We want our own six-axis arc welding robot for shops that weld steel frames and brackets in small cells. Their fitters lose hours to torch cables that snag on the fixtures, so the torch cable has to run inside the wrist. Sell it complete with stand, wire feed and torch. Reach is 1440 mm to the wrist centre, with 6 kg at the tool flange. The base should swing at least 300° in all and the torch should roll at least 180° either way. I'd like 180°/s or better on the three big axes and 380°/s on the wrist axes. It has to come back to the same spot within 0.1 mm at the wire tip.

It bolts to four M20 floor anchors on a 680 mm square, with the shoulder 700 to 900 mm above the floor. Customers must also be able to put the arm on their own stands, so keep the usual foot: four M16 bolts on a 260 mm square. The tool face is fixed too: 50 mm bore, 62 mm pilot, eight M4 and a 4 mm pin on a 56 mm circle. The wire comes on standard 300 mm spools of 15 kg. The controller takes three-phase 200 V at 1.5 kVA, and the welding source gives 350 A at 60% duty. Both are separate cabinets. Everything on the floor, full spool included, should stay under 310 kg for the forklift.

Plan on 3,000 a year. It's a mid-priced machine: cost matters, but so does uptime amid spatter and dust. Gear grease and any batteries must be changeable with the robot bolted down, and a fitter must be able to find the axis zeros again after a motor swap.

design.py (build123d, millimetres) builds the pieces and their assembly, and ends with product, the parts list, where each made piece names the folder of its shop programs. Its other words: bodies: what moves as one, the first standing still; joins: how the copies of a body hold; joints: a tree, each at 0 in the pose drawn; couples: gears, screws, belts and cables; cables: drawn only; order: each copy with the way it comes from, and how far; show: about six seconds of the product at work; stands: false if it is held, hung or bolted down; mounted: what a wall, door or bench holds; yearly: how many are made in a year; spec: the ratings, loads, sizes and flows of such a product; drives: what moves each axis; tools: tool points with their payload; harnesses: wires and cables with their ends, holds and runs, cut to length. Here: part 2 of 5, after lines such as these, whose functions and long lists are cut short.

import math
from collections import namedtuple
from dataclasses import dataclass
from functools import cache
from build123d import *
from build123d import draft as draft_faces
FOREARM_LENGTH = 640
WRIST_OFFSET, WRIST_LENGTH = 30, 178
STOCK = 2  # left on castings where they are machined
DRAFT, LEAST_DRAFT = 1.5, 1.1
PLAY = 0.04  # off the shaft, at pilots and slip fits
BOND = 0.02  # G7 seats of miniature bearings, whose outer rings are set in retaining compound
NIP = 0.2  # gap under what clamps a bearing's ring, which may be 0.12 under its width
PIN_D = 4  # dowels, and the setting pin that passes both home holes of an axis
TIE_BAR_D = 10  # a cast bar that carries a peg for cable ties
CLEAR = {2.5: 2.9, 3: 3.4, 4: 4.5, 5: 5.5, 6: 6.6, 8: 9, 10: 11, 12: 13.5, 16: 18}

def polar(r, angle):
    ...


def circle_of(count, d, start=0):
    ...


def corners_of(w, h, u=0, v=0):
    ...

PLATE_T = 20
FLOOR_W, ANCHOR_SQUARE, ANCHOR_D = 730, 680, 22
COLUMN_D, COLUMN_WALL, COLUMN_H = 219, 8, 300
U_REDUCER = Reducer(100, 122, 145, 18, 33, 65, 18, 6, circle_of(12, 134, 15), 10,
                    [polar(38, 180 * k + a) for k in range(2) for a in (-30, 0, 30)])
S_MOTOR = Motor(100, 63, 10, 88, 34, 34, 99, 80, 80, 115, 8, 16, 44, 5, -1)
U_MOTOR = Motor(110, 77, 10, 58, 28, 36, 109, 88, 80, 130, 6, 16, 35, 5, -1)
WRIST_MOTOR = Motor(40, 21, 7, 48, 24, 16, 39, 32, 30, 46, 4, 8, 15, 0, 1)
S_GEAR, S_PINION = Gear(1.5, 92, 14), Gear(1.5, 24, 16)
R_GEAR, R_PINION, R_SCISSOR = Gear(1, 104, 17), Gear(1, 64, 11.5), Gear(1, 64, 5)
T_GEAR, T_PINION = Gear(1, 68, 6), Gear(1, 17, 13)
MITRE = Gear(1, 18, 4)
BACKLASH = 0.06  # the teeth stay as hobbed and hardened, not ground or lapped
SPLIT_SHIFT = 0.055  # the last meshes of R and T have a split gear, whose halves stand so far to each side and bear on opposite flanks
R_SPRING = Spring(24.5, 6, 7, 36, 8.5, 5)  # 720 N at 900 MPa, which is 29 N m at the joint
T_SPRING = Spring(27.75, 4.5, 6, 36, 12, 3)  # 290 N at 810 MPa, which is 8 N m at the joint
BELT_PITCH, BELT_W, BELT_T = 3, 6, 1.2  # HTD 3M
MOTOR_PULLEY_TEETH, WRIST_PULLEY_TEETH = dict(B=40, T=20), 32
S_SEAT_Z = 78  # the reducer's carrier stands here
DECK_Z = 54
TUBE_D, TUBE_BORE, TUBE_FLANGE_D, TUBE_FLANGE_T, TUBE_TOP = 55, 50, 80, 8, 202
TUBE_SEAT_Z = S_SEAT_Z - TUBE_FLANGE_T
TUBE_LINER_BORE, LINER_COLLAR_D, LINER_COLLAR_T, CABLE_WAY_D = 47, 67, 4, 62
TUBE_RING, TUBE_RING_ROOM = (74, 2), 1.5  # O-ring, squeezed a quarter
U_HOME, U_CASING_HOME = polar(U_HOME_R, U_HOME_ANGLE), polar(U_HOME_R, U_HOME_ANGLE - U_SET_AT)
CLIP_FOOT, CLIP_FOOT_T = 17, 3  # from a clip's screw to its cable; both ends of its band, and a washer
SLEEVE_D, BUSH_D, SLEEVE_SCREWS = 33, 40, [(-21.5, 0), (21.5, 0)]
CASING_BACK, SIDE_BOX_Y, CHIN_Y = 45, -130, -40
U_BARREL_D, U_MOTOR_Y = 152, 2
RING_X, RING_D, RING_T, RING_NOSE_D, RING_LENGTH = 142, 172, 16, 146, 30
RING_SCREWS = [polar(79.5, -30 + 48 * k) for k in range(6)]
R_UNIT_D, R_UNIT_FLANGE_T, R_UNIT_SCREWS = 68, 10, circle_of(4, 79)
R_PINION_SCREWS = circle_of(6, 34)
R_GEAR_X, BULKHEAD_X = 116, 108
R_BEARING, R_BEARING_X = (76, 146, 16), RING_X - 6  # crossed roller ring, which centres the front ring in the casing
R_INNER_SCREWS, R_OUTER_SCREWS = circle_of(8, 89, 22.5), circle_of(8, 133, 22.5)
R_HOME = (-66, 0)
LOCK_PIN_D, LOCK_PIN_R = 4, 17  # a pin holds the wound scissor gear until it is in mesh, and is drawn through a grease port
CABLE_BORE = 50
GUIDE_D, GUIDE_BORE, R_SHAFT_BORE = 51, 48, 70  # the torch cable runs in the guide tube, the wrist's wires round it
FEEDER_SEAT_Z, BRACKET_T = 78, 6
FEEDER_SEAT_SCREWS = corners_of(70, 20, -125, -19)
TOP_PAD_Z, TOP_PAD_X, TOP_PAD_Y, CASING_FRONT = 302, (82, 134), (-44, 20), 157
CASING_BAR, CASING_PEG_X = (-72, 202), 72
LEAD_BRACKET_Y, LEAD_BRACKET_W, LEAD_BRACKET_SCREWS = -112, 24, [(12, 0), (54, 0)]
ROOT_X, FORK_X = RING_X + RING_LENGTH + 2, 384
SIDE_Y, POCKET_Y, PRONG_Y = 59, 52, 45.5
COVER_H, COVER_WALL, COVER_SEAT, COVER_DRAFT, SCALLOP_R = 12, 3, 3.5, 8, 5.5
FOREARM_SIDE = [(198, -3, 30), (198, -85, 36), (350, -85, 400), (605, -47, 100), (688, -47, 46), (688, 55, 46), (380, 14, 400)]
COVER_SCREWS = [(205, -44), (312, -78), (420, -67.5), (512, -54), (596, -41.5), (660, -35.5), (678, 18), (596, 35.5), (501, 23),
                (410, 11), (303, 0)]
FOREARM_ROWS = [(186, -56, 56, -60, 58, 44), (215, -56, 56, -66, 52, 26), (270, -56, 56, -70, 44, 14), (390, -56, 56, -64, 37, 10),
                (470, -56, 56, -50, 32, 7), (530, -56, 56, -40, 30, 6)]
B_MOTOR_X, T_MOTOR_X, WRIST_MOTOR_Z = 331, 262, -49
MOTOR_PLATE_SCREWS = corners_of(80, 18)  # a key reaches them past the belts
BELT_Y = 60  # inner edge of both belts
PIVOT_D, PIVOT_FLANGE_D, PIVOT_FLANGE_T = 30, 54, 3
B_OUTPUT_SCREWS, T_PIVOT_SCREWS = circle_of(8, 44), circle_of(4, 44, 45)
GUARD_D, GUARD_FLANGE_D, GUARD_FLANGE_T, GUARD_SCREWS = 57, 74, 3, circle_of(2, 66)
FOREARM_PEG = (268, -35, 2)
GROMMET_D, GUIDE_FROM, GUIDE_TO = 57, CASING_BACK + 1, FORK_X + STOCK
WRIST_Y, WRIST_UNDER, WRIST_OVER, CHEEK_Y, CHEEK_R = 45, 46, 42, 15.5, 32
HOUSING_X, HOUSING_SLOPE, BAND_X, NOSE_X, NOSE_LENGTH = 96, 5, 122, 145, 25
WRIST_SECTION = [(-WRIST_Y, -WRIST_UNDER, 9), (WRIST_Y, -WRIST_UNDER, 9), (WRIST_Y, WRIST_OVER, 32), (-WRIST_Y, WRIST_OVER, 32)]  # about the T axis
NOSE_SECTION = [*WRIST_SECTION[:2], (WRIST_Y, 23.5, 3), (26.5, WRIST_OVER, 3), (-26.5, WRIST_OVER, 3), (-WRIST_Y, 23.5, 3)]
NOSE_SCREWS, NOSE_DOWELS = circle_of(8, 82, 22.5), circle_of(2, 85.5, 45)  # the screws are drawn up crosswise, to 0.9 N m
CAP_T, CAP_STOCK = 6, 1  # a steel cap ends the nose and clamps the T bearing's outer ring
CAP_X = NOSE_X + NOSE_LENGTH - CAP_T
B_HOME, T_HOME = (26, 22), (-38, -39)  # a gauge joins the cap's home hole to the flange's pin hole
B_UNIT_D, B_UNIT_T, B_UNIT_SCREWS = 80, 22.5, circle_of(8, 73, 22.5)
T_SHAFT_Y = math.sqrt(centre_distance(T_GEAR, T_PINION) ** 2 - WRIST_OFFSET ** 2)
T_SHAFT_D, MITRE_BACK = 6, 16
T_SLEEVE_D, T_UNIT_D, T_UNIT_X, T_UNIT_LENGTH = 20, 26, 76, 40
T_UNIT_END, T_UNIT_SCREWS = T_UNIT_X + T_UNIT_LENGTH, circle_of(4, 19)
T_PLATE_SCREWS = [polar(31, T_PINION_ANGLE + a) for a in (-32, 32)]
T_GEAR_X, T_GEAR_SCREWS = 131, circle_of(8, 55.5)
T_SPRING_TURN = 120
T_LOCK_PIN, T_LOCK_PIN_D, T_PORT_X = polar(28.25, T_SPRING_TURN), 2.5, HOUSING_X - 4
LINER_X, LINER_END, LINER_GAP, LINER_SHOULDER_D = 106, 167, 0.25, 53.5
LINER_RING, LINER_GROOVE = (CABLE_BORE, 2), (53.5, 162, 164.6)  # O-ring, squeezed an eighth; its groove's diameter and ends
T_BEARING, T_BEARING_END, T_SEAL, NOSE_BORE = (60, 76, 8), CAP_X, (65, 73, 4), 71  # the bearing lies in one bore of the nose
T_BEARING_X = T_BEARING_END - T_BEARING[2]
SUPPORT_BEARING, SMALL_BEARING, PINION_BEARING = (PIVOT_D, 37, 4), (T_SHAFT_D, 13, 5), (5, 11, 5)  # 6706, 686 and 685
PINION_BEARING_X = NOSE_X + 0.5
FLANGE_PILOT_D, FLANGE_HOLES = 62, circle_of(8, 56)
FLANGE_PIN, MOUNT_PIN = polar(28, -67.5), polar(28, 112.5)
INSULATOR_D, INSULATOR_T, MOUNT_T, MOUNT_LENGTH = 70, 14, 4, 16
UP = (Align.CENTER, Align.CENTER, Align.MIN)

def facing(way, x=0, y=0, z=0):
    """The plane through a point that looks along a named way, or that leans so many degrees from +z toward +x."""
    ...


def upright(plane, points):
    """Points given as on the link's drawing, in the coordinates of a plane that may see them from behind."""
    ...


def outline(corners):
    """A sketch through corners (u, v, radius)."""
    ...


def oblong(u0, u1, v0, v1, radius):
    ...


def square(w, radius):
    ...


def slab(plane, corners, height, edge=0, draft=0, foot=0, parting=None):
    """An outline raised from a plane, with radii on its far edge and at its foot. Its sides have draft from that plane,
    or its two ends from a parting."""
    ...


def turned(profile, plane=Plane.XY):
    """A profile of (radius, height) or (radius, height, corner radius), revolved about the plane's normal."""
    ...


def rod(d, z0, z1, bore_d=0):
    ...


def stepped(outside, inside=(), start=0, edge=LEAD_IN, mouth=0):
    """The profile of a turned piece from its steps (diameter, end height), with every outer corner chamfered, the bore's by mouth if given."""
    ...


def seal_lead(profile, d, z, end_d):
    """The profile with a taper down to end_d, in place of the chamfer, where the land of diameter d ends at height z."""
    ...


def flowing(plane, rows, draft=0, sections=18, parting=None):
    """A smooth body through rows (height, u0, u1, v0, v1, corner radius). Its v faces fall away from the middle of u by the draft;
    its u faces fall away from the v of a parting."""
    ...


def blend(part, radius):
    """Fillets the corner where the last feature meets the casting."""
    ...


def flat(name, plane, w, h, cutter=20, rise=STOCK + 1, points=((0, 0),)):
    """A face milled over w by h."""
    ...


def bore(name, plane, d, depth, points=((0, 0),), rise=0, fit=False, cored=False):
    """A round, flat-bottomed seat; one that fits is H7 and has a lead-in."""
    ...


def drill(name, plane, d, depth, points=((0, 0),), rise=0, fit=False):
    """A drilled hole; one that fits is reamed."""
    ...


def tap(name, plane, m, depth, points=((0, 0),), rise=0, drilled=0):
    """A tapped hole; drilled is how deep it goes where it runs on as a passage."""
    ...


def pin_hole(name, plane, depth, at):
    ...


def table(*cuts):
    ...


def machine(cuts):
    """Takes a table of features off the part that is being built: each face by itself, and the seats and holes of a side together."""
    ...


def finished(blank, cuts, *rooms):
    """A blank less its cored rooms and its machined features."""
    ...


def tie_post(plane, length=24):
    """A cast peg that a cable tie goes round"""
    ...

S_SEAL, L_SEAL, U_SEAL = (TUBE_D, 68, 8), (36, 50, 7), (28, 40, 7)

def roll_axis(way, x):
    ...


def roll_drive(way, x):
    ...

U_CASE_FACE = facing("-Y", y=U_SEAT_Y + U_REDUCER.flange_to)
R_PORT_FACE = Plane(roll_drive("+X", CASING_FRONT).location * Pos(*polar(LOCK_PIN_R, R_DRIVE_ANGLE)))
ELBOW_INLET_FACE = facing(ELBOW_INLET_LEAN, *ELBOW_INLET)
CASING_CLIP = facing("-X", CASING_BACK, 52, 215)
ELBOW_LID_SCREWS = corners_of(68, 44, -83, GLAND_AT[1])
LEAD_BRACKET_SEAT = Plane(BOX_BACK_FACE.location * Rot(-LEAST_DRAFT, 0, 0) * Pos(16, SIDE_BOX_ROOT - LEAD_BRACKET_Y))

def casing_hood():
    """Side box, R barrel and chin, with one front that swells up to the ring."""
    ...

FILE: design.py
@cache
def casing_skin():
    with BuildPart() as part:
        add(casing_hood())
        for x in TOP_PAD_X:  # pads for equipment
            add(slab(facing("+Z", x, 0, 270), oblong(-15, 15, -60, 34, 13), TOP_PAD_Z + STOCK - 270, 5, 8))
            blend(part, 6)
        # the snout that the harness enters
        add(slab(facing("-Y", y=-73), [(86, 135, 10), (83, 101, 10), (122, 54, 12), (138, 78, 20), (138, 135, 10)], 55, 7, LEAST_DRAFT, 7))
        # web down to the U barrel, and the arm that carries the feeder
        add(slab(facing("-Y", y=U_MOTOR_Y), [(-20, 20, 12), (42, -63, 20), (130, 14, 14), (126, 50, 12), (54, 50, 12)], U_MOTOR_Y - CHIN_Y,
                 10, LEAST_DRAFT))
        top = FEEDER_SEAT_Z + STOCK + 0.6
        add(slab(facing("-Y", y=3), [(-178, top, 5), (-178, 50, 10), (-112, 24, 40), (-60, -20, 6), (-40, top, 5)], 42, 3, LEAST_DRAFT, 3))
        near = U_CASE_FACE.origin.Y - STOCK
        add(turned([(0, near), (U_BARREL_D / 2, near), (U_BARREL_D / 2 + 1, U_MOTOR_Y + STOCK, 2), (0, U_MOTOR_Y + STOCK)], facing("+Y")))
        blend(part, 2)
        add(turned([(0, -12), (13, -12), (8, 0, 1), (0, 0)], R_PORT_FACE))
        add(turned([(0, -12), (BUSH_D / 2 + 5, -12, 3), (BUSH_D / 2 + 5, 0, 1), (0, 0)], ELBOW_INLET_FACE))
    return part.part


@cache
def casing_rooms():
    """The wire room with the side box, the gear room in front of the bulkhead, and the U motor's recess"""
    with BuildPart() as wires:
        add(slab(facing("+X", CASING_BACK + 10), [(-76, 258, 20), (-40, 285, 46), (40, 285, 68), (85, 240, 50), (85, 176, 10),
                                                  (10, 166, 20), (-4, 98, 10), (-72, 102, 14)], 41, 5, foot=5))
        add(slab(facing("-Y", y=-80), [(53, 252, 7), (53, 200, 8), (94, 124, 8), (93, 104, 6), (121, 70, 6), (131, 98, 8), (131, 261, 8),
                                       (82, 261, 7), (75, 252, 4)], 43, 5, foot=5))
        add(slab(facing("-Y", y=-50), [(57, 250, 8), (57, 202, 8), (94, 136, 8), (94, 250, 8)], 40))
        add(slab(facing("+X", CASING_BACK - 4), [(-116, 218, 4), (-108, 211, 4), (-58, 211, 4), (-50, 218, 4), (-50, 244, 4), (-58, 251, 4),
                                                 (-108, 251, 4), (-116, 244, 4)], 22))
        add(turned([(0, -15), (BUSH_D / 2, -15, 6), (BUSH_D / 2, 1), (0, 1)], ELBOW_INLET_FACE))
        add(facing("+X", 0, *CASING_BAR) * rod(TIE_BAR_D, CASING_BACK + 8, BULKHEAD_X), mode=Mode.SUBTRACT)
        add(tie_post(facing("+Y", CASING_PEG_X, *CASING_BAR)), mode=Mode.SUBTRACT)
    with BuildPart() as gears:
        add(turned([(0, STOCK), (62, STOCK, 4), (62, 38), (0, 38)], roll_axis("+X", BULKHEAD_X)))
        add(turned([(0, STOCK), (38, STOCK, 3), (38, 27, 3), (0, 27)], roll_drive("+X", BULKHEAD_X)))
        add(slab(facing("+X", BULKHEAD_X + 3), [(-28, 24, 12), (58, 24, 14), (68, 100, 20), (40, 170, 8), (-50, 170, 8), (-70, 134, 10),
                                                (-70, 98, 12), (-28, 88, 30)], 18, 4, foot=4))
        add(slab(facing("+X", BULKHEAD_X + 0.5), [(-71, 260, 20), (-38, 285, 46), (40, 285, 68), (85, 240, 50), (85, 110, 20), (-71, 110, 12)],
                 13, 4, foot=4))
        add(slab(facing("+Y", y=-27), [(62, 86, 4), (62, 70, 6), (92, 25, 10), (126, 25, 6), (126, 86, 6)], 84, 3, foot=3))
    recess = turned([(0, 0), (80, 0, 3), (82, 90), (0, 90)], facing("+Y", y=U_MOTOR_Y + STOCK))
    return wires.part, gears.part, recess


R_REAR_SEAL, R_FRONT_SEAL = (75, 90, 8), (100, 120, 10)
CASING_CUTS = table(
    bore("U case face", U_CASE_FACE, U_BARREL_D + 4, 0, rise=STOCK + 1),
    bore("U case seat", U_CASE_FACE, U_REDUCER.body, 33, fit=True, cored=True),
    tap("U case threads", U_CASE_FACE, 6, 17, U_REDUCER.case_holes),
    pin_hole("U home hole", facing("-Y", y=CHIN_Y), 14, U_CASING_HOME),
    bore("U motor face", facing("+Y", y=U_MOTOR_Y), 150, 0, rise=STOCK + 1),
    bore("U motor seat", facing("+Y", y=U_MOTOR_Y), U_MOTOR.pilot, 3, fit=True),
    bore("U seal seat", facing("+Y", y=U_MOTOR_Y - 3), U_SEAL[1], 9, fit=True),
    bore("U shaft hole", facing("+Y", y=U_MOTOR_Y - 12), 32, 5),
    tap("U motor threads", facing("+Y", y=U_MOTOR_Y), 6, 12, circle_of(4, U_MOTOR.bolt_circle)),
    tap("U grease port", facing("+Y", y=U_MOTOR_Y), 8, 11, [polar(60, -45)]),
    tap("R grease inlet", facing("+Y", 120, 74, 44), 8, 16, rise=2),
    tap("R grease outlet", facing("+Y", 115, 96, 195), 8, 12, rise=2),
    flat("lid face", facing("-X", CASING_BACK, -93, 231), 102, 62, 12, rise=STOCK + 2),
    bore("R unit face", roll_drive("-X", CASING_BACK), 90, 0, rise=STOCK + 1),
    bore("guard face", roll_axis("-X", CASING_BACK), GUARD_FLANGE_D + 2, 0, rise=STOCK + 1),
    bore("R unit seat", roll_drive("-X", CASING_BACK), R_UNIT_D, 66, fit=True, cored=True),
    tap("R unit threads", roll_drive("-X", CASING_BACK), 4, 9, R_UNIT_SCREWS),
    bore("guard seat", roll_axis("-X", CASING_BACK), GUARD_D, 13, fit=True, cored=True),
    tap("guard threads", roll_axis("-X", CASING_BACK), 3, 11, GUARD_SCREWS),
    tap("lid threads", facing("-X", CASING_BACK), 4, 12, ELBOW_LID_SCREWS),
    bore("clip seat", CASING_CLIP, 50, 0, rise=STOCK + 1),
    tap("clip thread", CASING_CLIP, 5, 10, [(CLIP_FOOT, 0)]),
    bore("ring room", roll_axis("+X", CASING_FRONT), RING_D + 2, CASING_FRONT - RING_X, rise=1, cored=True),
    bore("ring seat", roll_axis("+X", RING_X), R_BEARING[1] + PLAY, RING_X - R_BEARING_X + 1, fit=True),
    bore("bulkhead", roll_axis("+X", BULKHEAD_X), 104, 0, rise=STOCK + 1),
    bore("R seal seat", roll_axis("+X", BULKHEAD_X), R_REAR_SEAL[1], R_REAR_SEAL[2], fit=True),
    bore("R shaft hole", roll_axis("+X", BULKHEAD_X - R_REAR_SEAL[2]), R_REAR_SEAL[0] + 5, 12),
    tap("R pinion grease port", R_PORT_FACE, 8, 10, drilled=24),
    tap("ring threads", roll_axis("+X", RING_X), 6, 12, RING_SCREWS),
    flat("feeder seat", facing("+Z", -112, -19, FEEDER_SEAT_Z), 160, 60),
    tap("feeder threads", facing("+Z", z=FEEDER_SEAT_Z), 6, 12, FEEDER_SEAT_SCREWS),
    flat("top pads", facing("+Z", sum(TOP_PAD_X) / 2, sum(TOP_PAD_Y) / 2, TOP_PAD_Z), 104, 120),
    tap("equipment threads", facing("+Z", z=TOP_PAD_Z), 6, 9, [(x, y) for x in TOP_PAD_X for y in TOP_PAD_Y]),
    drill("setting pin's way", facing("+Y", y=U_MOTOR_Y), PIN_D + 1, 28, [U_CASING_HOME]),
    tap("bracket threads", LEAD_BRACKET_SEAT, 5, 11, LEAD_BRACKET_SCREWS),
)


def make_elbow_casing():
    return finished(casing_skin(), CASING_CUTS, *casing_rooms())


# ================================================================ forearm and its covers
SIDES = {"-Y": -1, "+Y": 1}


def inset(corners, by):
    """The corners of an outline that lies so far inside a counter-clockwise one."""
    moved = []
    for a, b, c in zip([corners[-1], *corners], corners, [*corners[1:], corners[0]]):
        before, after = (Vector(b[:2]) - Vector(a[:2])).normalized(), (Vector(c[:2]) - Vector(b[:2])).normalized()
        shift = Vector(0, 0, 1).cross(before + after) * (by / (1 + before.dot(after)))
        moved.append((b[0] + shift.X, b[1] + shift.Y, b[2] - by * math.copysign(1, before.cross(after).Z)))
    return moved


@cache
def forearm_skin():
    with BuildPart() as part:
        for way in SIDES:
            add(slab(facing(way), inset(FOREARM_SIDE, -1.5), SIDE_Y + STOCK, draft=1.2))
        add(flowing(Plane.YZ, FOREARM_ROWS, 2, 14))
        blend(part, 3)
        add(turned([(0, -STOCK), (66, -STOCK), (66, 12, 4), (56, 20, 8), (44, 56), (0, 56)], facing("+X", ROOT_X)))
        blend(part, 3)
        for way in SIDES:  # low pad on the root
            add(slab(facing(way), [(198, 42, 4), (254, 39, 4), (246, 56, 5), (200, 63, 5)], 16, 2, 3))
        add(slab(facing("+X", ROOT_X - 1, *R_HOME), [(-6, -6, 4), (10, -9, 0), (10, 9, 0), (-6, 6, 4)], 10))  # ear for the home hole
    return part.part


def belt_pocket(way):
    floor = facing(way, y=SIDES[way] * (POCKET_Y + 1))
    with BuildPart() as pocket:
        add(slab(floor, inset(FOREARM_SIDE, 5), 10, draft=-3, foot=1.5))
        with Locations([floor.location * Pos(*p) for p in upright(floor, COVER_SCREWS)]):
            Cone(6, 5.4, 10, align=UP, mode=Mode.SUBTRACT)
    return pocket.part


@cache
def forearm_rooms():
    with BuildPart() as fork:
        half = [(FORK_X + STOCK, 38, 8), (470, 40, 100), (530, PRONG_Y + 1.5, 100), (700, PRONG_Y + 1.5, 0)]
        add(slab(facing("+Z", z=-100), half + [(x, -y, r) for x, y, r in half[::-1]], 170))
        for way, side in SIDES.items():
            add(turned([(0, -1.5), (27, -1.5), (30, 2), (0, 2)], facing(way, FOREARM_LENGTH, side * PRONG_Y)), mode=Mode.SUBTRACT)
    with BuildPart() as motors:
        add(slab(facing("+Y", y=-44), [(194, 34, 8), (194, -36, 8), (208, -50, 10), (222, -78, 20), (374, -76, 8), (374, 30, 8),
                                       (260, 35, 40)], 88, 6, foot=6))
        for way, drives, x0, x1 in (("-Y", B_MOTOR_X, 218, 278), ("+Y", T_MOTOR_X, 314, 366)):
            wall = facing(way, y=SIDES[way] * 34)
            add(slab(wall, oblong(drives - 33, drives + 33, WRIST_MOTOR_Z - 22, WRIST_MOTOR_Z + 22, 4), 22))
            add(slab(wall, oblong(x0, x1, -68, -12, 14), 22))
        add(facing("+X", FORK_X) * rod(GROMMET_D, -20, 6))
        add(facing("-Y", *FOREARM_PEG) * rod(TIE_BAR_D, -5.5, 12), mode=Mode.SUBTRACT)
        add(tie_post(facing("-X", *FOREARM_PEG)), mode=Mode.SUBTRACT)
    return fork.part, motors.part


def forearm_side_cuts(axis, way, motor_x):
    side = SIDES[way]
    pivot, motor = facing(way, FOREARM_LENGTH, side * POCKET_Y), facing(way, motor_x, side * POCKET_Y, WRIST_MOTOR_Z)
    return (flat(f"{axis} cover face", facing(way, 443, side * SIDE_Y, -16), 498, 170),
            tap(f"{axis} cover threads", facing(way, y=side * SIDE_Y), 4, 8, COVER_SCREWS),
            flat(f"{axis} motor face", motor, 96, 45, 8, rise=2),
            tap(f"{axis} motor threads", motor, 4, 10, MOTOR_PLATE_SCREWS),
            bore(f"{axis} pivot face", pivot, PIVOT_FLANGE_D + 2, 0, rise=2),
            bore(f"{axis} pivot seat", pivot, PIVOT_D, 8, fit=True))


FOREARM_CUTS = table(
    *forearm_side_cuts("B", "-Y", B_MOTOR_X),
    drill("B output holes", facing("-Y", FOREARM_LENGTH, -POCKET_Y), CLEAR[4], 8, B_OUTPUT_SCREWS),
    *forearm_side_cuts("T", "+Y", T_MOTOR_X),
    tap("T pivot threads", facing("+Y", FOREARM_LENGTH, POCKET_Y), 4, 8, T_PIVOT_SCREWS),
    pin_hole("B home hole", facing("+Y", FOREARM_LENGTH, POCKET_Y + 1), 8, B_HOME),
    bore("root face", facing("-X", ROOT_X), 150, 0, rise=STOCK + 1),
    bore("shaft seat", facing("-X", ROOT_X), R_BEARING[0], 5, fit=True, cored=True),
    bore("cable way", facing("-X", ROOT_X + 5), R_SHAFT_BORE + 2, 26, cored=True),
    pin_hole("R home hole", facing("-X", ROOT_X), 14, R_HOME),
    tap("root threads", facing("-X", ROOT_X), 5, 14, R_INNER_SCREWS),
    flat("pivot pads", facing("+Z", FOREARM_LENGTH, 0, -32), 84, 2 * PRONG_Y, rise=64),
)


def make_forearm():
    return finished(forearm_skin(), FOREARM_CUTS, *forearm_rooms(), *map(belt_pocket, SIDES))


@cache
def cover_outside():
    """A side cover as it lies on the bench, with a scallop round each screw head."""
    rim, r = outline(FOREARM_SIDE).wire(), SCALLOP_R
    with BuildPart() as part:
        add(slab(Plane.XY, FOREARM_SIDE, COVER_H, 4, COVER_DRAFT))
        for screw in map(Vector, COVER_SCREWS):
            seat = Plane(screw, x_dir=rim.closest_points(screw)[0] - screw, z_dir=(0, 0, 1)).offset(COVER_SEAT)
            add(slab(seat, oblong(-r, 3 * r, -r, r, r - 0.5), COVER_H, draft=-COVER_DRAFT, foot=1), mode=Mode.SUBTRACT)
        with Locations(*COVER_SCREWS):
            Cone(CLEAR[4] / 2, CLEAR[4] / 2 + 0.25, COVER_SEAT, align=UP, mode=Mode.SUBTRACT)
    return part.part


@cache
def cover_inside():
    with BuildPart() as part:
        with BuildSketch():
            add(outline(inset(FOREARM_SIDE, COVER_WALL + 3)))
            with Locations(*COVER_SCREWS):
                Circle(SCALLOP_R + COVER_WALL + 2.5, mode=Mode.SUBTRACT)
            offset(amount=3)
        extrude(amount=COVER_H - COVER_WALL)
        draft_faces([f for f in part.faces() if abs(f.normal_at().Z) < 0.01], Plane.XY, COVER_DRAFT)
        fillet(part.faces().sort_by(Axis.Z)[-1].edges(), 1.2)
    return part.part


COVER_CUTS = table(flat("joint face", facing("-Z", 443), 560, 220, 50, rise=0.5))


def make_right_cover():
    return finished(cover_outside(), COVER_CUTS, cover_inside())


def make_left_cover():
    with BuildPart() as part:
        mirror(make_right_cover(), Plane.XZ)
    return part.part


# ================================================================ wrist body and nose
def twist_axis(way, x):
    return facing(way, x, 0, WRIST_OFFSET)


T_PORT_FACE = facing("-X", T_PORT_X, T_LOCK_PIN[0], WRIST_OFFSET + T_LOCK_PIN[1])


@cache
def wrist_skin():
    with BuildPart() as part:
        # the housing: a straight band at the nose, and a back that slopes down from it
        lowered = [(y, min(z, WRIST_OVER - HOUSING_SLOPE), r) for y, z, r in WRIST_SECTION]
        loft([twist_axis("+X", x) * outline(section) for x, section in ((HOUSING_X, lowered), (BAND_X, WRIST_SECTION), (NOSE_X + 1, WRIST_SECTION))],
             ruled=True)
        fillet(part.faces().sort_by(Axis.X)[0].edges(), 5)
        right = [(-44, -63, 43), (88, -14.5, 90), (120, -14.5, 3), (120, 52, 3), (62, 36, 70), (-44, 50, 43)]
        left = [(-CHEEK_R, -39, 31), (88, -15.5, 90), (120, -15.5, 3), (120, 52, 3), (58, CHEEK_R, 70), (-CHEEK_R, CHEEK_R, 31)]
        for (way, side), cheek in zip(SIDES.items(), (right, left)):
            add(slab(facing(way, y=side * CHEEK_Y), cheek, WRIST_Y - CHEEK_Y - 0.3, 2.5, foot=2.5))
            blend(part, 5)
        # the cheek swells round the planetary gearbox
        for y in (T_SHAFT_Y - 2, T_SHAFT_Y + 2):
            add(turned([(0, T_UNIT_X - 16), (11, T_UNIT_X - 16), (14, T_UNIT_X - 8), (14, NOSE_X + 1), (0, NOSE_X + 1)], facing("+X", y=y)))
        flare = [(HOUSING_X + x, WRIST_OFFSET + z, 4) for x, z in ((-8, 44), (20, 12), (20, -12), (-8, -44))]  # eases the torch cable in
        add(slab(facing("+Y", y=-10), flare, 20, 3, foot=3), mode=Mode.SUBTRACT)
        add(turned([(0, -8), (4, -8), (4, 0, 1.5), (0, 0)], T_PORT_FACE))
    return part.part


WRIST_FACE, WRIST_BOTTOM = twist_axis("+X", NOSE_X), WRIST_OFFSET - WRIST_UNDER
WRIST_CUTS = table(
    flat("nose face", WRIST_FACE, 110, 110),
    bore("gear room", WRIST_FACE, 72, NOSE_X - T_UNIT_END, cored=True),
    bore("cable way", twist_axis("+X", T_UNIT_END), GUIDE_BORE, T_UNIT_END + 4 - HOUSING_X, cored=True),
    bore("liner seat", twist_axis("+X", T_UNIT_END), CABLE_BORE, T_UNIT_END - LINER_X, fit=True),
    bore("planetary seat", facing("+X", NOSE_X, T_SHAFT_Y), T_UNIT_D, NOSE_X - T_UNIT_X + 4, fit=True),
    drill("sleeve seat", facing("+X", T_UNIT_X - 4, T_SHAFT_Y), T_SLEEVE_D, T_UNIT_X - 16, fit=True),
    tap("nose threads", WRIST_FACE, 3, 12, NOSE_SCREWS),
    drill("nose dowel holes", WRIST_FACE, PIN_D, 7, NOSE_DOWELS, fit=True),
    tap("plate threads", twist_axis("+X", T_UNIT_END), 3, 6.5, T_PLATE_SCREWS),
    bore("B unit seat", facing("-Y", y=0.3 - WRIST_Y), B_UNIT_D, B_UNIT_T - 0.8, fit=True, cored=True),
    tap("B unit threads", facing("-Y", y=B_UNIT_T - PRONG_Y), 3, 8, B_UNIT_SCREWS),
    bore("bearing seat", facing("+Y", y=WRIST_Y - 0.3), SUPPORT_BEARING[1], SUPPORT_BEARING[2] - 0.3, fit=True),
    bore("mitre room", facing("+Y", y=WRIST_Y - SUPPORT_BEARING[2]), 34.5, 22),
    pin_hole("B home hole", facing("+Y", y=WRIST_Y - 0.3), 8, B_HOME),
    tap("T grease inlet", facing("-Z", T_GEAR_X - 3, 4, WRIST_BOTTOM), 8, 14),
    tap("T grease outlet", facing("-Z", T_GEAR_X - 3, -20, WRIST_BOTTOM), 8, 22),
    tap("mitre grease inlet", facing("-Z", 0, T_SHAFT_Y, 2 - CHEEK_R), 8, 16, rise=4),
    tap("mitre grease outlet", facing("+Z", 0, T_SHAFT_Y, CHEEK_R - 1), 8, 17, rise=2),
    tap("lock pin port", T_PORT_FACE, 4, 8, drilled=T_UNIT_END - T_PORT_X + 1),
)


def make_wrist_body():
    return finished(wrist_skin(), WRIST_CUTS)


NOSE_T = CAP_X - NIP - NOSE_X  # liquid gasket fills the gap under the cap


@cache
def nose_skin():
    return slab(facing("+Z", z=-1), NOSE_SECTION, NOSE_T + 2, 1, DRAFT)

NOSE_CUTS = table(
    flat("joint face", facing("-Z"), 110, 110),
    bore("gear room", facing("-Z"), NOSE_BORE, NOSE_T + 4, rise=0.5, cored=True),
    bore("pinion bearing seat", facing("-Z", T_SHAFT_Y, -WRIST_OFFSET), PINION_BEARING[1] + BOND,
         PINION_BEARING_X + PINION_BEARING[2] - NOSE_X, fit=True),
    bore("inner ring relief", facing("-Z", T_SHAFT_Y, -WRIST_OFFSET, PINION_BEARING_X + PINION_BEARING[2] - NOSE_X), 9.5, 1),
    flat("front face", facing("+Z", z=NOSE_T), 110, 110),
    bore("bearing seat", facing("+Z", z=NOSE_T), T_BEARING[1], T_BEARING[2] - NIP, fit=True),
    drill("dowel holes", facing("+Z", z=NOSE_T), PIN_D, NOSE_T + 1, NOSE_DOWELS, fit=True),
    drill("screw holes", facing("+Z", z=NOSE_T), 3.2, NOSE_T + 1, NOSE_SCREWS),
)
CAP_CUTS = table(
    flat("clamping face", facing("-Z"), 200, 110, 50, rise=CAP_STOCK),
    flat("front face", facing("+Z", z=CAP_T), 200, 110, 50, rise=CAP_STOCK),
    bore("seal seat", facing("+Z", z=CAP_T), T_SEAL[1], T_SEAL[2], fit=True),
    drill("dowel and home holes", facing("+Z", z=CAP_T), PIN_D, CAP_T + 1, [*NOSE_DOWELS, T_HOME], fit=True),
    drill("screw holes", facing("+Z", z=CAP_T), 3.2, CAP_T + 1, NOSE_SCREWS),
)


def make_wrist_nose():
    return finished(nose_skin(), NOSE_CUTS)


def bearing_cap_blank():
    return plate(inset(NOSE_SECTION, 0.5), CAP_T + 2 * CAP_STOCK, [(0, 0, NOSE_BORE - 1)])


def make_bearing_cap():
    return finished(Pos(0, 0, -CAP_STOCK) * bearing_cap_blank(), CAP_CUTS)


# ================================================================ gears, pulleys and turned pieces
def tip_d(gear):
    return gear.module * (gear.teeth + 2)


def flank(module, teeth):
    """Radius and half tooth angle of an involute flank at the root, and at its foot, middle and tip."""
    pitch = module * teeth / 2
    base, root, tip = pitch * math.cos(math.radians(20)), pitch - 1.25 * module, pitch + module

    def involute(r):
        return math.tan(math.acos(base / r)) - math.acos(base / r)

    def half(r):
        return math.degrees((math.pi * module / 2 - BACKLASH) / (2 * pitch) + involute(pitch) - involute(max(r, base)))

    foot = max(base, root + 0.2 * module)
    return [(r, half(r)) for r in (root, foot, (foot + tip) / 2, tip)]


def tooth_gaps(gear):
    """What the hob takes from a blank; a tooth stands on +x."""
    root, foot, middle, tip = flank(gear.module, gear.teeth)

    def at(point, side):
        return polar(point[0], side * (180 / gear.teeth - point[1]))

    with BuildSketch() as gap:
        with BuildLine():
            Polyline(at(foot, -1), at(root, -1), at(root, 1), at(foot, 1))
            ThreePointArc(at(foot, 1), at(middle, 1), at(tip, 1))
            Polyline(at(tip, 1), (tip[0] + gear.module, 0), at(tip, -1))
            ThreePointArc(at(tip, -1), at(middle, -1), at(foot, -1))
        make_face()
    with BuildSketch() as gaps:
        with PolarLocations(0, gear.teeth, 180 / gear.teeth):
            add(gap.sketch)
    return gaps.sketch


def spur_gear(profile, gear, teeth_from, cuts):
    with BuildPart() as part:
        add(turned(profile))
        machine(cuts)
        extrude(Plane.XY.offset(teeth_from - 1) * tooth_gaps(gear), gear.width + 2, dir=(0, 0, 1), mode=Mode.SUBTRACT)
    return part.part


def meshing(gear, pinion, angle):
    """How far a pinion is turned to mesh, at that angle from a gear whose tooth stands on +x."""
    return angle + 180 + (180 + angle * gear.teeth) / pinion.teeth


def shifted(gear, side):
    """The turn of one half of a split gear."""
    return Rot(0, 0, side * math.degrees(2 * SPLIT_SHIFT / (gear.module * gear.teeth)))


def spring_pins(spring, turn=0):
    """Where the two pins stand in a C spring's gap, which is turned so far from +x."""
    angle = spring.gap / 2 - math.degrees(math.asin((spring.pin / 2 - SPLIT_SHIFT) / spring.r))
    return [polar(spring.r, turn + side * angle) for side in (1, -1)]


def spring_room(spring):
    return 2 * spring.r + spring.width + 0.5


def c_spring(spring):
    """As fitted; free, it is closed further."""
    with BuildPart() as part:
        with BuildSketch(Plane.XZ):
            with Locations((spring.r, spring.thickness / 2)):
                Rectangle(spring.width, spring.thickness)
        revolve(axis=Axis.Z, revolution_arc=360 - spring.gap)
    return part.part


def set_screw_hole(m, d, bore_d, z):
    return table(tap("set screw", facing("+X", d / 2, 0, z), m, (d - bore_d) / 2 + 2))


# S stage
S_GEAR_BORE, S_GEAR_WEB, S_GEAR_SCREWS = 64, 6, circle_of(6, 77)
S_GEAR_PROFILE = stepped([(tip_d(S_GEAR), S_GEAR.width)], [(S_GEAR_BORE, S_GEAR_WEB), (116, S_GEAR.width)])
S_GEAR_CUTS = table(drill("screw holes", facing("+Z", z=S_GEAR_WEB), CLEAR[5], S_GEAR_WEB + 1, S_GEAR_SCREWS))
S_PINION_HUB, S_PINION_LENGTH, KEYWAY_DEPTH = 31, 28, 2.3  # keyway to DIN 6885
S_PINION_PROFILE = stepped([(tip_d(S_PINION), S_PINION.width), (S_PINION_HUB, S_PINION_LENGTH)], [(S_MOTOR.shaft, S_PINION_LENGTH)])
S_PINION_CUTS = set_screw_hole(4, S_PINION_HUB, S_MOTOR.shaft, 22)


def make_s_gear():
    return spur_gear(S_GEAR_PROFILE, S_GEAR, 0, S_GEAR_CUTS)


def make_s_pinion():
    with BuildPart() as part:
        add(spur_gear(S_PINION_PROFILE, S_PINION, 0, S_PINION_CUTS))
        Box(S_MOTOR.shaft / 2 + KEYWAY_DEPTH, S_MOTOR.key, S_PINION_LENGTH, align=(Align.MIN, Align.CENTER, Align.MIN), mode=Mode.SUBTRACT)
    return part.part


CABLE_TUBE_PROFILE = seal_lead(stepped([(TUBE_RING[0], TUBE_SEAT_Z + TUBE_RING_ROOM), (TUBE_FLANGE_D - PLAY, S_SEAT_Z), (TUBE_D, TUBE_TOP)],
                                       [(TUBE_BORE, TUBE_TOP)], TUBE_SEAT_Z, 0.3, 0.15), TUBE_D, TUBE_TOP, TUBE_D - 4)


def make_cable_tube():
    return turned(CABLE_TUBE_PROFILE)


TUBE_LINER_PROFILE = [(CABLE_WAY_D / 2 - 1, DECK_Z - 2), (CABLE_WAY_D / 2 - 0.5, DECK_Z - 1.5),
                      (CABLE_WAY_D / 2 - 0.5, TUBE_SEAT_Z - LINER_COLLAR_T), (LINER_COLLAR_D / 2, TUBE_SEAT_Z - LINER_COLLAR_T),
                      (LINER_COLLAR_D / 2, TUBE_SEAT_Z), (TUBE_BORE / 2 + 0.04, TUBE_SEAT_Z),
                      (TUBE_BORE / 2 + 0.04, TUBE_TOP + 3.5), (TUBE_BORE / 2 - 0.5, TUBE_TOP + 4),
                      *[(TUBE_LINER_BORE / 2 + flare, TUBE_TOP + z) for flare, z in ((1, 4), (0.4, 3.4), (0, 1))],
                      *[(TUBE_LINER_BORE / 2 + flare, DECK_Z + z) for flare, z in ((0, 14), (0.7, 8), (2.5, 2), (4.5, -1), (5.5, -2))]]


def make_tube_liner():
    """The looms slide on it, and bend over its flared mouths; its collar is shut in between base and cable tube"""
    return turned(TUBE_LINER_PROFILE)


# R axis; heights are distances from the U axis, but for the pinion, scissor gear and bush from the pinion's end
R_BEARING_END = R_BEARING_X + R_BEARING[2]
R_PINION_BORE, R_PINION_WEB = 22, 4
R_GEAR_PROFILE = stepped([(tip_d(R_GEAR), R_GEAR_X + R_GEAR.width), (99, R_BEARING_X)], [(R_BEARING[0], R_BEARING_X)], R_GEAR_X)
R_GEAR_CUTS = table(drill("screw holes", facing("-Z", z=R_GEAR_X), CLEAR[5], R_BEARING_X - R_GEAR_X + 1, R_INNER_SCREWS))
R_SPRING_PINS = spring_pins(R_SPRING)
R_PINION_PROFILE = stepped([(tip_d(R_PINION), R_PINION.width)], [(R_PINION_BORE, R_PINION_WEB), (spring_room(R_SPRING), R_PINION.width)])
R_PINION_CUTS = table(drill("screw holes", facing("-Z"), CLEAR[4], R_PINION_WEB + 1, R_PINION_SCREWS),
                      drill("spring pin hole", facing("-Z"), R_SPRING.pin, R_PINION_WEB + 1, R_SPRING_PINS[:1], fit=True),
                      drill("lock pin hole", facing("-Z", 0, -LOCK_PIN_R), LOCK_PIN_D, R_PINION_WEB + 1))
R_SCISSOR_TOP = R_PINION.width + R_SCISSOR.width
R_JOURNAL_D, R_JOURNAL_TOP, R_BUSH_HEAD_D, R_BUSH_PILOT, R_BUSH_SEAT = 22, R_SCISSOR_TOP - 1.5, 26, (12, 3), 6.5
R_SCISSOR_PROFILE = stepped([(tip_d(R_SCISSOR), R_SCISSOR_TOP)], [(R_JOURNAL_D, R_JOURNAL_TOP - 0.1), (R_BUSH_HEAD_D + 1, R_SCISSOR_TOP)],
                            R_PINION.width, 0.2)
R_SCISSOR_CUTS = table(drill("spring pin hole", facing("+Z", z=R_SCISSOR_TOP), R_SPRING.pin, R_SCISSOR.width + 1, R_SPRING_PINS[1:], fit=True),
                       drill("lock pin hole", facing("+Z", 0, -LOCK_PIN_R, R_SCISSOR_TOP), LOCK_PIN_D, R_SCISSOR.width + 1))
SCISSOR_BUSH_PROFILE = stepped([(R_BUSH_PILOT[0] - PLAY, R_PINION_WEB), (R_JOURNAL_D - PLAY, R_JOURNAL_TOP), (R_BUSH_HEAD_D, R_SCISSOR_TOP)],
                               [(CLEAR[6], R_SCISSOR_TOP - R_BUSH_SEAT), (11, R_SCISSOR_TOP)], R_PINION_WEB - R_BUSH_PILOT[1], 0.3)
# the rear end is thickened inward, to leave a wall under its taper
R_SHAFT_FROM = BULKHEAD_X - 10
R_SHAFT_STEPS = stepped([(R_REAR_SEAL[0], R_GEAR_X - 3), (R_BEARING[0], R_BEARING_END), (R_FRONT_SEAL[0], ROOT_X),
                         (R_BEARING[0] - PLAY, ROOT_X + 4)], [(R_SHAFT_BORE - 3, R_SHAFT_FROM + 5), (R_SHAFT_BORE, ROOT_X + 4)],
                        R_SHAFT_FROM, mouth=1.2)
R_SHAFT_PROFILE = seal_lead(seal_lead(R_SHAFT_STEPS, R_REAR_SEAL[0], R_SHAFT_FROM, R_REAR_SEAL[0] - 4.5),
                            R_FRONT_SEAL[0], R_BEARING_END, R_FRONT_SEAL[0] - 4)
R_SHAFT_CUTS = table(drill("screw holes", facing("+Z", z=ROOT_X), CLEAR[5], ROOT_X - R_BEARING_END + 1, R_INNER_SCREWS))
FRONT_RING_PROFILE = stepped([(RING_D, RING_X + RING_T), (RING_NOSE_D, RING_X + RING_LENGTH)],
                             [(R_BEARING[1], R_BEARING_END), (110, RING_X + RING_LENGTH - R_FRONT_SEAL[2]),
                              (R_FRONT_SEAL[1], RING_X + RING_LENGTH)], RING_X, 1)
FRONT_RING_CUTS = table(
    tap("bearing threads", facing("-Z", z=R_BEARING_END), 5, 12, R_OUTER_SCREWS),  # its screws go in two diameters deep, with 8 N m
    drill("screw holes", facing("-Z", z=RING_X), CLEAR[6], RING_T - 5, RING_SCREWS),
    bore("screw seats", facing("+Z", z=RING_X + RING_T), 10.5, 6, RING_SCREWS),
    pin_hole("R home hole", facing("+Z", z=RING_X + RING_LENGTH), 8, R_HOME),
)


def make_r_gear():
    return spur_gear(R_GEAR_PROFILE, R_GEAR, R_GEAR_X, R_GEAR_CUTS)


def make_r_pinion():
    return spur_gear(R_PINION_PROFILE, R_PINION, 0, R_PINION_CUTS)


def make_r_scissor_gear():
    return spur_gear(R_SCISSOR_PROFILE, R_SCISSOR, R_PINION.width, R_SCISSOR_CUTS)


def make_scissor_spring():
    return c_spring(R_SPRING)


def make_scissor_bush():
    return turned(SCISSOR_BUSH_PROFILE)


def make_r_shaft():
    return finished(turned(R_SHAFT_PROFILE), R_SHAFT_CUTS)


def make_front_ring():
    return finished(turned(FRONT_RING_PROFILE), FRONT_RING_CUTS)


def make_guide_tube():
    """It turns with the forearm, and shuts the torch cable off from the wires and the motor room"""
    return rod(GUIDE_D, GUIDE_FROM, GUIDE_TO, GUIDE_BORE)


def make_cable_guard():
    """The guide tube's rear bearing, with a round mouth for the torch cable."""
    mouth, inside, outside, flange = GUIDE_BORE / 2, GUIDE_D / 2 + 0.3, GUARD_D / 2 - 0.1, GUARD_FLANGE_D / 2
    with BuildPart() as part:
        add(turned([(inside + 0.2, -14, 0.8), (outside - 0.2, -14, 0.8), (outside, 0), (flange, 0), (flange - 0.1, GUARD_FLANGE_T, 1),
                    (mouth + 0.1, GUARD_FLANGE_T, 2), (mouth, 0), (inside, 0)]))
        with Locations(*GUARD_SCREWS):
            Hole(CLEAR[3] / 2)
    return part.part


# belt drives; heights are distances from the forearm's middle plane
GROOVE_D, GROOVE_DEPTH, PULLEY_FLANGE_T = 2, 1.25, 0.8
PULLEY_FROM, PULLEY_TO = BELT_Y - 0.5, BELT_Y + BELT_W + 0.5
B_INPUT_Y, B_PULLEY_SCREWS = PRONG_Y - 3, circle_of(3, 15.5)
T_BEARING_Y, SMALL_SEAT_D = T_SHAFT_Y + MITRE_BACK, SMALL_BEARING[1] + BOND
T_PIVOT_END = T_BEARING_Y + 2 * SMALL_BEARING[2] + 2


def pulley_d(teeth):
    return teeth * BELT_PITCH / math.pi - 0.76


def pulley(profile, teeth, cuts):
    """A tooth stands on +x, so that the set screw's hole runs out into the grooves beside it."""
    with BuildPart() as part:
        add(turned(profile))
        with BuildSketch(Plane.XY.offset(PULLEY_FROM)):
            with PolarLocations(pulley_d(teeth) / 2 - GROOVE_DEPTH + GROOVE_D, teeth, 180 / teeth):
                SlotOverall(2 * GROOVE_D, GROOVE_D)
        extrude(amount=PULLEY_TO - PULLEY_FROM, mode=Mode.SUBTRACT)
        machine(cuts)
    return part.part


def pulley_screw_hole(d, bore_d):
    z = BELT_Y + BELT_W / 2
    return {**table(bore("screw mouth", facing("+X", d / 2, 0, z), CLEAR[3], GROOVE_DEPTH)), **set_screw_hole(3, d, bore_d, z)}


def motor_pulley(axis):
    """Profile, teeth and set screw hole of the pulley on that axis's motor."""
    d, end = pulley_d(MOTOR_PULLEY_TEETH[axis]), PULLEY_TO + PULLEY_FLANGE_T
    profile = stepped([(14, PULLEY_FROM), (d, PULLEY_TO), (d + 4, end)], [(WRIST_MOTOR.shaft, end)], PULLEY_FROM - 3.5, 0.2)
    return profile, MOTOR_PULLEY_TEETH[axis], pulley_screw_hole(d, WRIST_MOTOR.shaft)


WRIST_PULLEY_D = pulley_d(WRIST_PULLEY_TEETH)
WRIST_PULLEY_RIM = [(WRIST_PULLEY_D + 4, PULLEY_FROM), (WRIST_PULLEY_D, PULLEY_TO)]
B_PULLEY_PROFILE = stepped([(10 - PLAY, B_INPUT_Y), (21, PULLEY_FROM - PULLEY_FLANGE_T), *WRIST_PULLEY_RIM], start=B_INPUT_Y - 3, edge=0.2)
B_PULLEY_CUTS = table(drill("screw holes", facing("+Z", z=PULLEY_TO), CLEAR[3], PULLEY_TO - B_INPUT_Y + 1, B_PULLEY_SCREWS),
                      bore("screw seats", facing("+Z", z=PULLEY_TO), 6.5, 5, B_PULLEY_SCREWS))
T_PULLEY_PROFILE = stepped([(8, PULLEY_FROM - PULLEY_FLANGE_T), *WRIST_PULLEY_RIM], [(T_SHAFT_D, PULLEY_TO)], T_PIVOT_END, 0.2)
T_PULLEY_CUTS = pulley_screw_hole(WRIST_PULLEY_D, T_SHAFT_D)


def make_b_motor_pulley():
    return pulley(*motor_pulley("B"))


def make_t_motor_pulley():
    return pulley(*motor_pulley("T"))


def make_b_pulley():
    return pulley(B_PULLEY_PROFILE, WRIST_PULLEY_TEETH, B_PULLEY_CUTS)


def make_t_pulley():
    return pulley(T_PULLEY_PROFILE, WRIST_PULLEY_TEETH, T_PULLEY_CUTS)


PIVOT_TOP = POCKET_Y + PIVOT_FLANGE_T
B_PIVOT_PROFILE = stepped([(PIVOT_D - PLAY, POCKET_Y), (PIVOT_FLANGE_D, PIVOT_TOP)], [(24, PIVOT_TOP)], B_INPUT_Y + 0.5)
B_PIVOT_CUTS = table(drill("screw holes", facing("+Z", z=PIVOT_TOP), CLEAR[4], PIVOT_FLANGE_T + 1, B_OUTPUT_SCREWS))
T_PIVOT_PROFILE = stepped([(PIVOT_D, POCKET_Y), (PIVOT_FLANGE_D, PIVOT_TOP), (22, T_PIVOT_END)],
                          [(24, T_BEARING_Y), (SMALL_SEAT_D, T_BEARING_Y + SMALL_BEARING[2]), (11, T_PIVOT_END - SMALL_BEARING[2]),
                           (SMALL_SEAT_D, T_PIVOT_END)],
                          WRIST_Y - SUPPORT_BEARING[2])
T_PIVOT_CUTS = table(drill("screw holes", facing("+Z", z=PIVOT_TOP), CLEAR[4], PIVOT_FLANGE_T + 1, T_PIVOT_SCREWS))


def make_b_pivot():
    return finished(turned(B_PIVOT_PROFILE), B_PIVOT_CUTS)


def make_t_pivot():
    return finished(turned(T_PIVOT_PROFILE), T_PIVOT_CUTS)


# T train in the wrist; heights are distances from the B axis
FLAT_DEPTH, MITRE_PIN_Z, MITRE_HUB_D, CROSS_PIN_D = 0.5, 13, 13, 2
MITRE_PIN_FACE = facing("+X", MITRE_HUB_D / 2, 0, MITRE_PIN_Z)


def shaft_cuts(pin_z, flat_z, length):
    """The hole for a mitre gear's cross pin, and the flat at the shaft's other end."""
    return table(flat("flat", facing("+X", T_SHAFT_D / 2 - FLAT_DEPTH, 0, flat_z), 14, length, 4, 1),
                 drill("cross pin hole", facing("+X", T_SHAFT_D / 2, 0, pin_z), CROSS_PIN_D, T_SHAFT_D + 1))


JOURNAL_D = T_SHAFT_D - 0.006  # g5: inner rings, gears and pulley slide on
CROSS_SHAFT_PROFILE = stepped([(JOURNAL_D, PULLEY_TO)], start=T_SHAFT_Y + 7, edge=0.3)
CROSS_SHAFT_CUTS = shaft_cuts(T_SHAFT_Y + MITRE_PIN_Z, BELT_Y + BELT_W / 2, 5)
FRONT_BEARING_X = T_UNIT_X - 3 - SMALL_BEARING[2]
LONG_SHAFT_PROFILE = stepped([(JOURNAL_D, MITRE_BACK + SMALL_BEARING[2]), (8, FRONT_BEARING_X), (JOURNAL_D, T_UNIT_X + 9)],
                             start=7, edge=0.3)
LONG_SHAFT_CUTS = shaft_cuts(MITRE_PIN_Z, T_UNIT_X + 6, 12)
SHAFT_SLEEVE_PROFILE = stepped([(T_SLEEVE_D - PLAY, T_UNIT_X - 4), (T_UNIT_D - 0.4, T_UNIT_X - 0.5)],
                               [(SMALL_SEAT_D, MITRE_BACK + SMALL_BEARING[2]), (11, FRONT_BEARING_X), (SMALL_SEAT_D, T_UNIT_X - 0.5)],
                               MITRE_BACK, 0.3)
T_TRIM_X = T_GEAR_X - T_GEAR.width
T_PINION_X, T_PINION_HUB = T_TRIM_X - 0.5, 13
T_PINION_PROFILE = stepped([(T_PINION_HUB, T_PINION_X), (tip_d(T_PINION), T_PINION_X + T_PINION.width)],
                           [(T_SHAFT_D, T_PINION_X + T_PINION.width)], T_PINION_X - 5, 0.3)
CROSS_PIN_FACE = facing("+X", T_PINION_HUB / 2, 0, T_PINION_X - 2.5)
T_PINION_CUTS = table(drill("cross pin hole", CROSS_PIN_FACE, CROSS_PIN_D, T_PINION_HUB + 1))
FLANGE_FROM, T_GEAR_BORE, T_JOURNAL_D = T_BEARING_X - 4, T_BEARING[0] + 0.01, spring_room(T_SPRING)
# The T gear is a cup: the trim gear runs in its mouth, the spring lies behind that, and its floor is screwed to the flange.
T_SPRING_X, T_FLOOR_X = T_GEAR_X + T_GEAR.width, FLANGE_FROM - 6
T_SPRING_PINS = spring_pins(T_SPRING, T_SPRING_TURN)
T_GEAR_PROFILE = stepped([(tip_d(T_GEAR), T_SPRING_X), (65, FLANGE_FROM), (64, T_BEARING_X)],  # its hub clamps the bearing's inner ring
                         [(T_JOURNAL_D, T_FLOOR_X), (CABLE_BORE + 2 * LINER_GAP, FLANGE_FROM - NIP), (T_GEAR_BORE, T_BEARING_X)], T_GEAR_X, 0.3)
T_FLOOR, T_TRIM_FACE = facing("-Z", z=T_FLOOR_X), facing("+Z", z=T_SPRING_X)
T_GEAR_CUTS = table(drill("screw holes", T_FLOOR, CLEAR[2.5], FLANGE_FROM - T_FLOOR_X, T_GEAR_SCREWS),
                    drill("spring pin hole", T_FLOOR, T_SPRING.pin, FLANGE_FROM - T_FLOOR_X, T_SPRING_PINS[1:], fit=True),
                    drill("lock pin hole", T_FLOOR, T_LOCK_PIN_D, FLANGE_FROM - T_FLOOR_X, [T_LOCK_PIN]))
T_TRIM_PROFILE = stepped([(tip_d(T_GEAR), T_GEAR_X), (T_JOURNAL_D - PLAY, T_SPRING_X)], [(CABLE_BORE + 2 * LINER_GAP, T_SPRING_X)], T_TRIM_X, 0.2)
T_TRIM_CUTS = table(drill("spring pin hole", T_TRIM_FACE, T_SPRING.pin, 8, T_SPRING_PINS[:1], fit=True),
                    drill("lock pin hole", T_TRIM_FACE, T_LOCK_PIN_D, T_SPRING_X - T_TRIM_X + 1, [T_LOCK_PIN]))
WRIST_LINER_PROFILE = stepped([(CABLE_BORE - PLAY, T_UNIT_END), (LINER_SHOULDER_D, T_TRIM_X - NIP), (CABLE_BORE - PLAY, LINER_END)],
                              [(GUIDE_BORE, LINER_END)], LINER_X + NIP, 0.4, 0.2)
FLANGE_STEPS = stepped([(T_BEARING[0], T_BEARING_END), (T_SEAL[0], NOSE_X + NOSE_LENGTH + 1), (INSULATOR_D, WRIST_LENGTH - 3),
                        (FLANGE_PILOT_D - PLAY, WRIST_LENGTH)],
                       [(CABLE_BORE + 0.8, LINER_END + 1), (CABLE_BORE, WRIST_LENGTH)], FLANGE_FROM, 0.3, 0.15)
FLANGE_PROFILE = seal_lead(FLANGE_STEPS, T_SEAL[0], T_BEARING_END, T_SEAL[0] - 1.6)  # it enters its seal from the front, in plain view
FLANGE_CUTS = table(tap("gear threads", facing("-Z", z=FLANGE_FROM), 2.5, 7, T_GEAR_SCREWS),
                    tap("tool threads", facing("+Z", z=WRIST_LENGTH), 4, 9, FLANGE_HOLES),
                    pin_hole("tool pin hole", facing("+Z", z=WRIST_LENGTH), 6, FLANGE_PIN))


def mitre_point(height, scale=1):
    """Radius and height of a point on the back cone, so far above the pitch cone; scale draws it toward the apex."""
    pitch = MITRE.module * MITRE.teeth / 2
    return scale * (pitch + height / math.sqrt(2)), scale * (pitch - height / math.sqrt(2))


@cache
def mitre_blank():
    """A straight mitre gear with its apex at the origin, and its bore as moulded."""
    cone = MITRE.module * MITRE.teeth / math.sqrt(2)
    toe, virtual = 1 - MITRE.width / cone, MITRE.teeth * math.sqrt(2)
    heel, inner = mitre_point(-2), mitre_point(-2, toe)
    half = [polar(r, 180 / virtual - a) for r, a in flank(MITRE.module, virtual)]
    half.append((half[-1][0] + 0.6, half[-1][1] + 0.3))
    gap = [Vector(mitre_point(u - cone)[0], v, mitre_point(u - cone)[1]) for u, v in half + [(u, -v) for u, v in half[::-1]]]
    wedge = Solid.make_loft([Wire.make_polygon([p * k for p in gap]) for k in (toe - 0.1, 1.1)], ruled=True)
    with BuildPart() as part:
        add(turned([(2.5, inner[1]), inner, mitre_point(MITRE.module, toe), mitre_point(MITRE.module), heel, (MITRE_HUB_D / 2, heel[1]),
                    (MITRE_HUB_D / 2 - 0.06, MITRE_BACK - 0.5), (4, MITRE_BACK - 0.5), (4, MITRE_BACK), (2.5, MITRE_BACK)]))
        with PolarLocations(0, MITRE.teeth, 180 / MITRE.teeth):
            add(wedge, mode=Mode.SUBTRACT)
    return part.part


MITRE_CUTS = table(bore("hub end", facing("+Z", z=MITRE_BACK), 10, 0, rise=0.5), drill("bore", facing("+Z", z=MITRE_BACK), T_SHAFT_D, 11),
                   drill("cross pin hole", MITRE_PIN_FACE, CROSS_PIN_D, MITRE_HUB_D + 1))


def make_mitre_gear():
    return finished(mitre_blank(), MITRE_CUTS)


def make_cross_shaft():
    return finished(turned(CROSS_SHAFT_PROFILE), CROSS_SHAFT_CUTS)


def make_long_shaft():
    return finished(turned(LONG_SHAFT_PROFILE), LONG_SHAFT_CUTS)


def make_shaft_sleeve():
    return turned(SHAFT_SLEEVE_PROFILE)


def make_t_pinion():
    return spur_gear(T_PINION_PROFILE, T_PINION, T_PINION_X, T_PINION_CUTS)


def make_t_gear():
    return spur_gear(T_GEAR_PROFILE, T_GEAR, T_GEAR_X, T_GEAR_CUTS)


def make_t_trim_gear():
    """It turns on the T gear, and its spring holds it against the pinion's idle flanks"""
    return spur_gear(T_TRIM_PROFILE, T_GEAR, T_TRIM_X, T_TRIM_CUTS)


def make_t_spring():
    return c_spring(T_SPRING)


def make_wrist_liner():
    """It keeps the torch cable off the T gear, and its shoulder keeps the trim gear in; the flange's O-ring runs on it and seals the gear room"""
    return turned(WRIST_LINER_PROFILE)


def make_flange():
    return finished(turned(FLANGE_PROFILE), FLANGE_CUTS, rod(*LINER_GROOVE))


# torch mount: the insulator keeps the welding voltage off the arm, so its two sets of screws and pins don't meet
MOUNT_X = WRIST_LENGTH + INSULATOR_T
SENSOR_X, SENSOR_D, SENSOR_SPIGOT, SENSOR_SCREWS = MOUNT_X + MOUNT_LENGTH, 38, 24, circle_of(4, 31)
SENSOR_PIN_ANGLE, SENSOR_PIN_D = 45, 3
SENSOR_PIN = polar(15.5, SENSOR_PIN_ANGLE)
INSULATOR_PROFILE = stepped([(INSULATOR_D, MOUNT_X)], [(FLANGE_PILOT_D, WRIST_LENGTH), (42, MOUNT_X)], WRIST_LENGTH - 2.5)
INSULATOR_CUTS = table(drill("screw holes", facing("+Z", z=MOUNT_X), CLEAR[4], INSULATOR_T + 1, FLANGE_HOLES[::2]),
                       bore("screw seats", facing("+Z", z=MOUNT_X), 8, 9, FLANGE_HOLES[::2]),
                       tap("mount threads", facing("+Z", z=MOUNT_X), 4, 9.5, FLANGE_HOLES[1::2]),
                       pin_hole("mount pin hole", facing("+Z", z=MOUNT_X), 5, MOUNT_PIN),
                       drill("flange pin hole", facing("-Z", z=WRIST_LENGTH), PIN_D, 5, [FLANGE_PIN]))
TORCH_MOUNT_PROFILE = stepped([(42 - PLAY, MOUNT_X), (INSULATOR_D, MOUNT_X + MOUNT_T), (40, SENSOR_X)], [(SENSOR_SPIGOT, SENSOR_X)],
                              MOUNT_X - 2)
TORCH_MOUNT_CUTS = table(drill("screw holes", facing("+Z", z=MOUNT_X + MOUNT_T), CLEAR[4], MOUNT_T + 1, FLANGE_HOLES[1::2]),
                         drill("sensor holes", facing("+Z", z=SENSOR_X), CLEAR[3], MOUNT_LENGTH + 3, SENSOR_SCREWS),
                         pin_hole("mount pin hole", facing("+Z", z=MOUNT_X + MOUNT_T), MOUNT_T + 1, MOUNT_PIN),
                         drill("sensor pin hole", facing("+Z", z=SENSOR_X), SENSOR_PIN_D, 5, [SENSOR_PIN], fit=True))


def make_insulator():
    return finished(turned(INSULATOR_PROFILE), INSULATOR_CUTS)


def make_torch_mount():
    return finished(turned(TORCH_MOUNT_PROFILE), TORCH_MOUNT_CUTS)


# ================================================================ pedestal and sheet pieces
def plate(corners, thickness, holes=(), slots=(), windows=()):
    """A cut blank: holes are (x, y, d), slots (x, y, length, width) along x, windows lists of corners."""
    with BuildPart() as part:
        with BuildSketch():
            add(outline(corners))
            for x, y, d in holes:
                with Locations((x, y)):
                    Circle(d / 2, mode=Mode.SUBTRACT)
            for x, y, length, width in slots:
                with Locations((x, y)):
                    SlotOverall(length, width, mode=Mode.SUBTRACT)
            for window in windows:
                add(outline(window), mode=Mode.SUBTRACT)
        extrude(amount=thickness)
    return part.part


def sized(points, *size):
    return [(*p, *size) for p in points]


def make_floor_plate():
    return plate(square(FLOOR_W, 20), PLATE_T, sized(corners_of(ANCHOR_SQUARE, ANCHOR_SQUARE), ANCHOR_D))


def make_column():
    with BuildPart() as part:
        Cylinder(COLUMN_D / 2, COLUMN_H, align=UP)
        Cylinder(COLUMN_D / 2 - COLUMN_WALL, COLUMN_H, align=UP, mode=Mode.SUBTRACT)
    return part.part
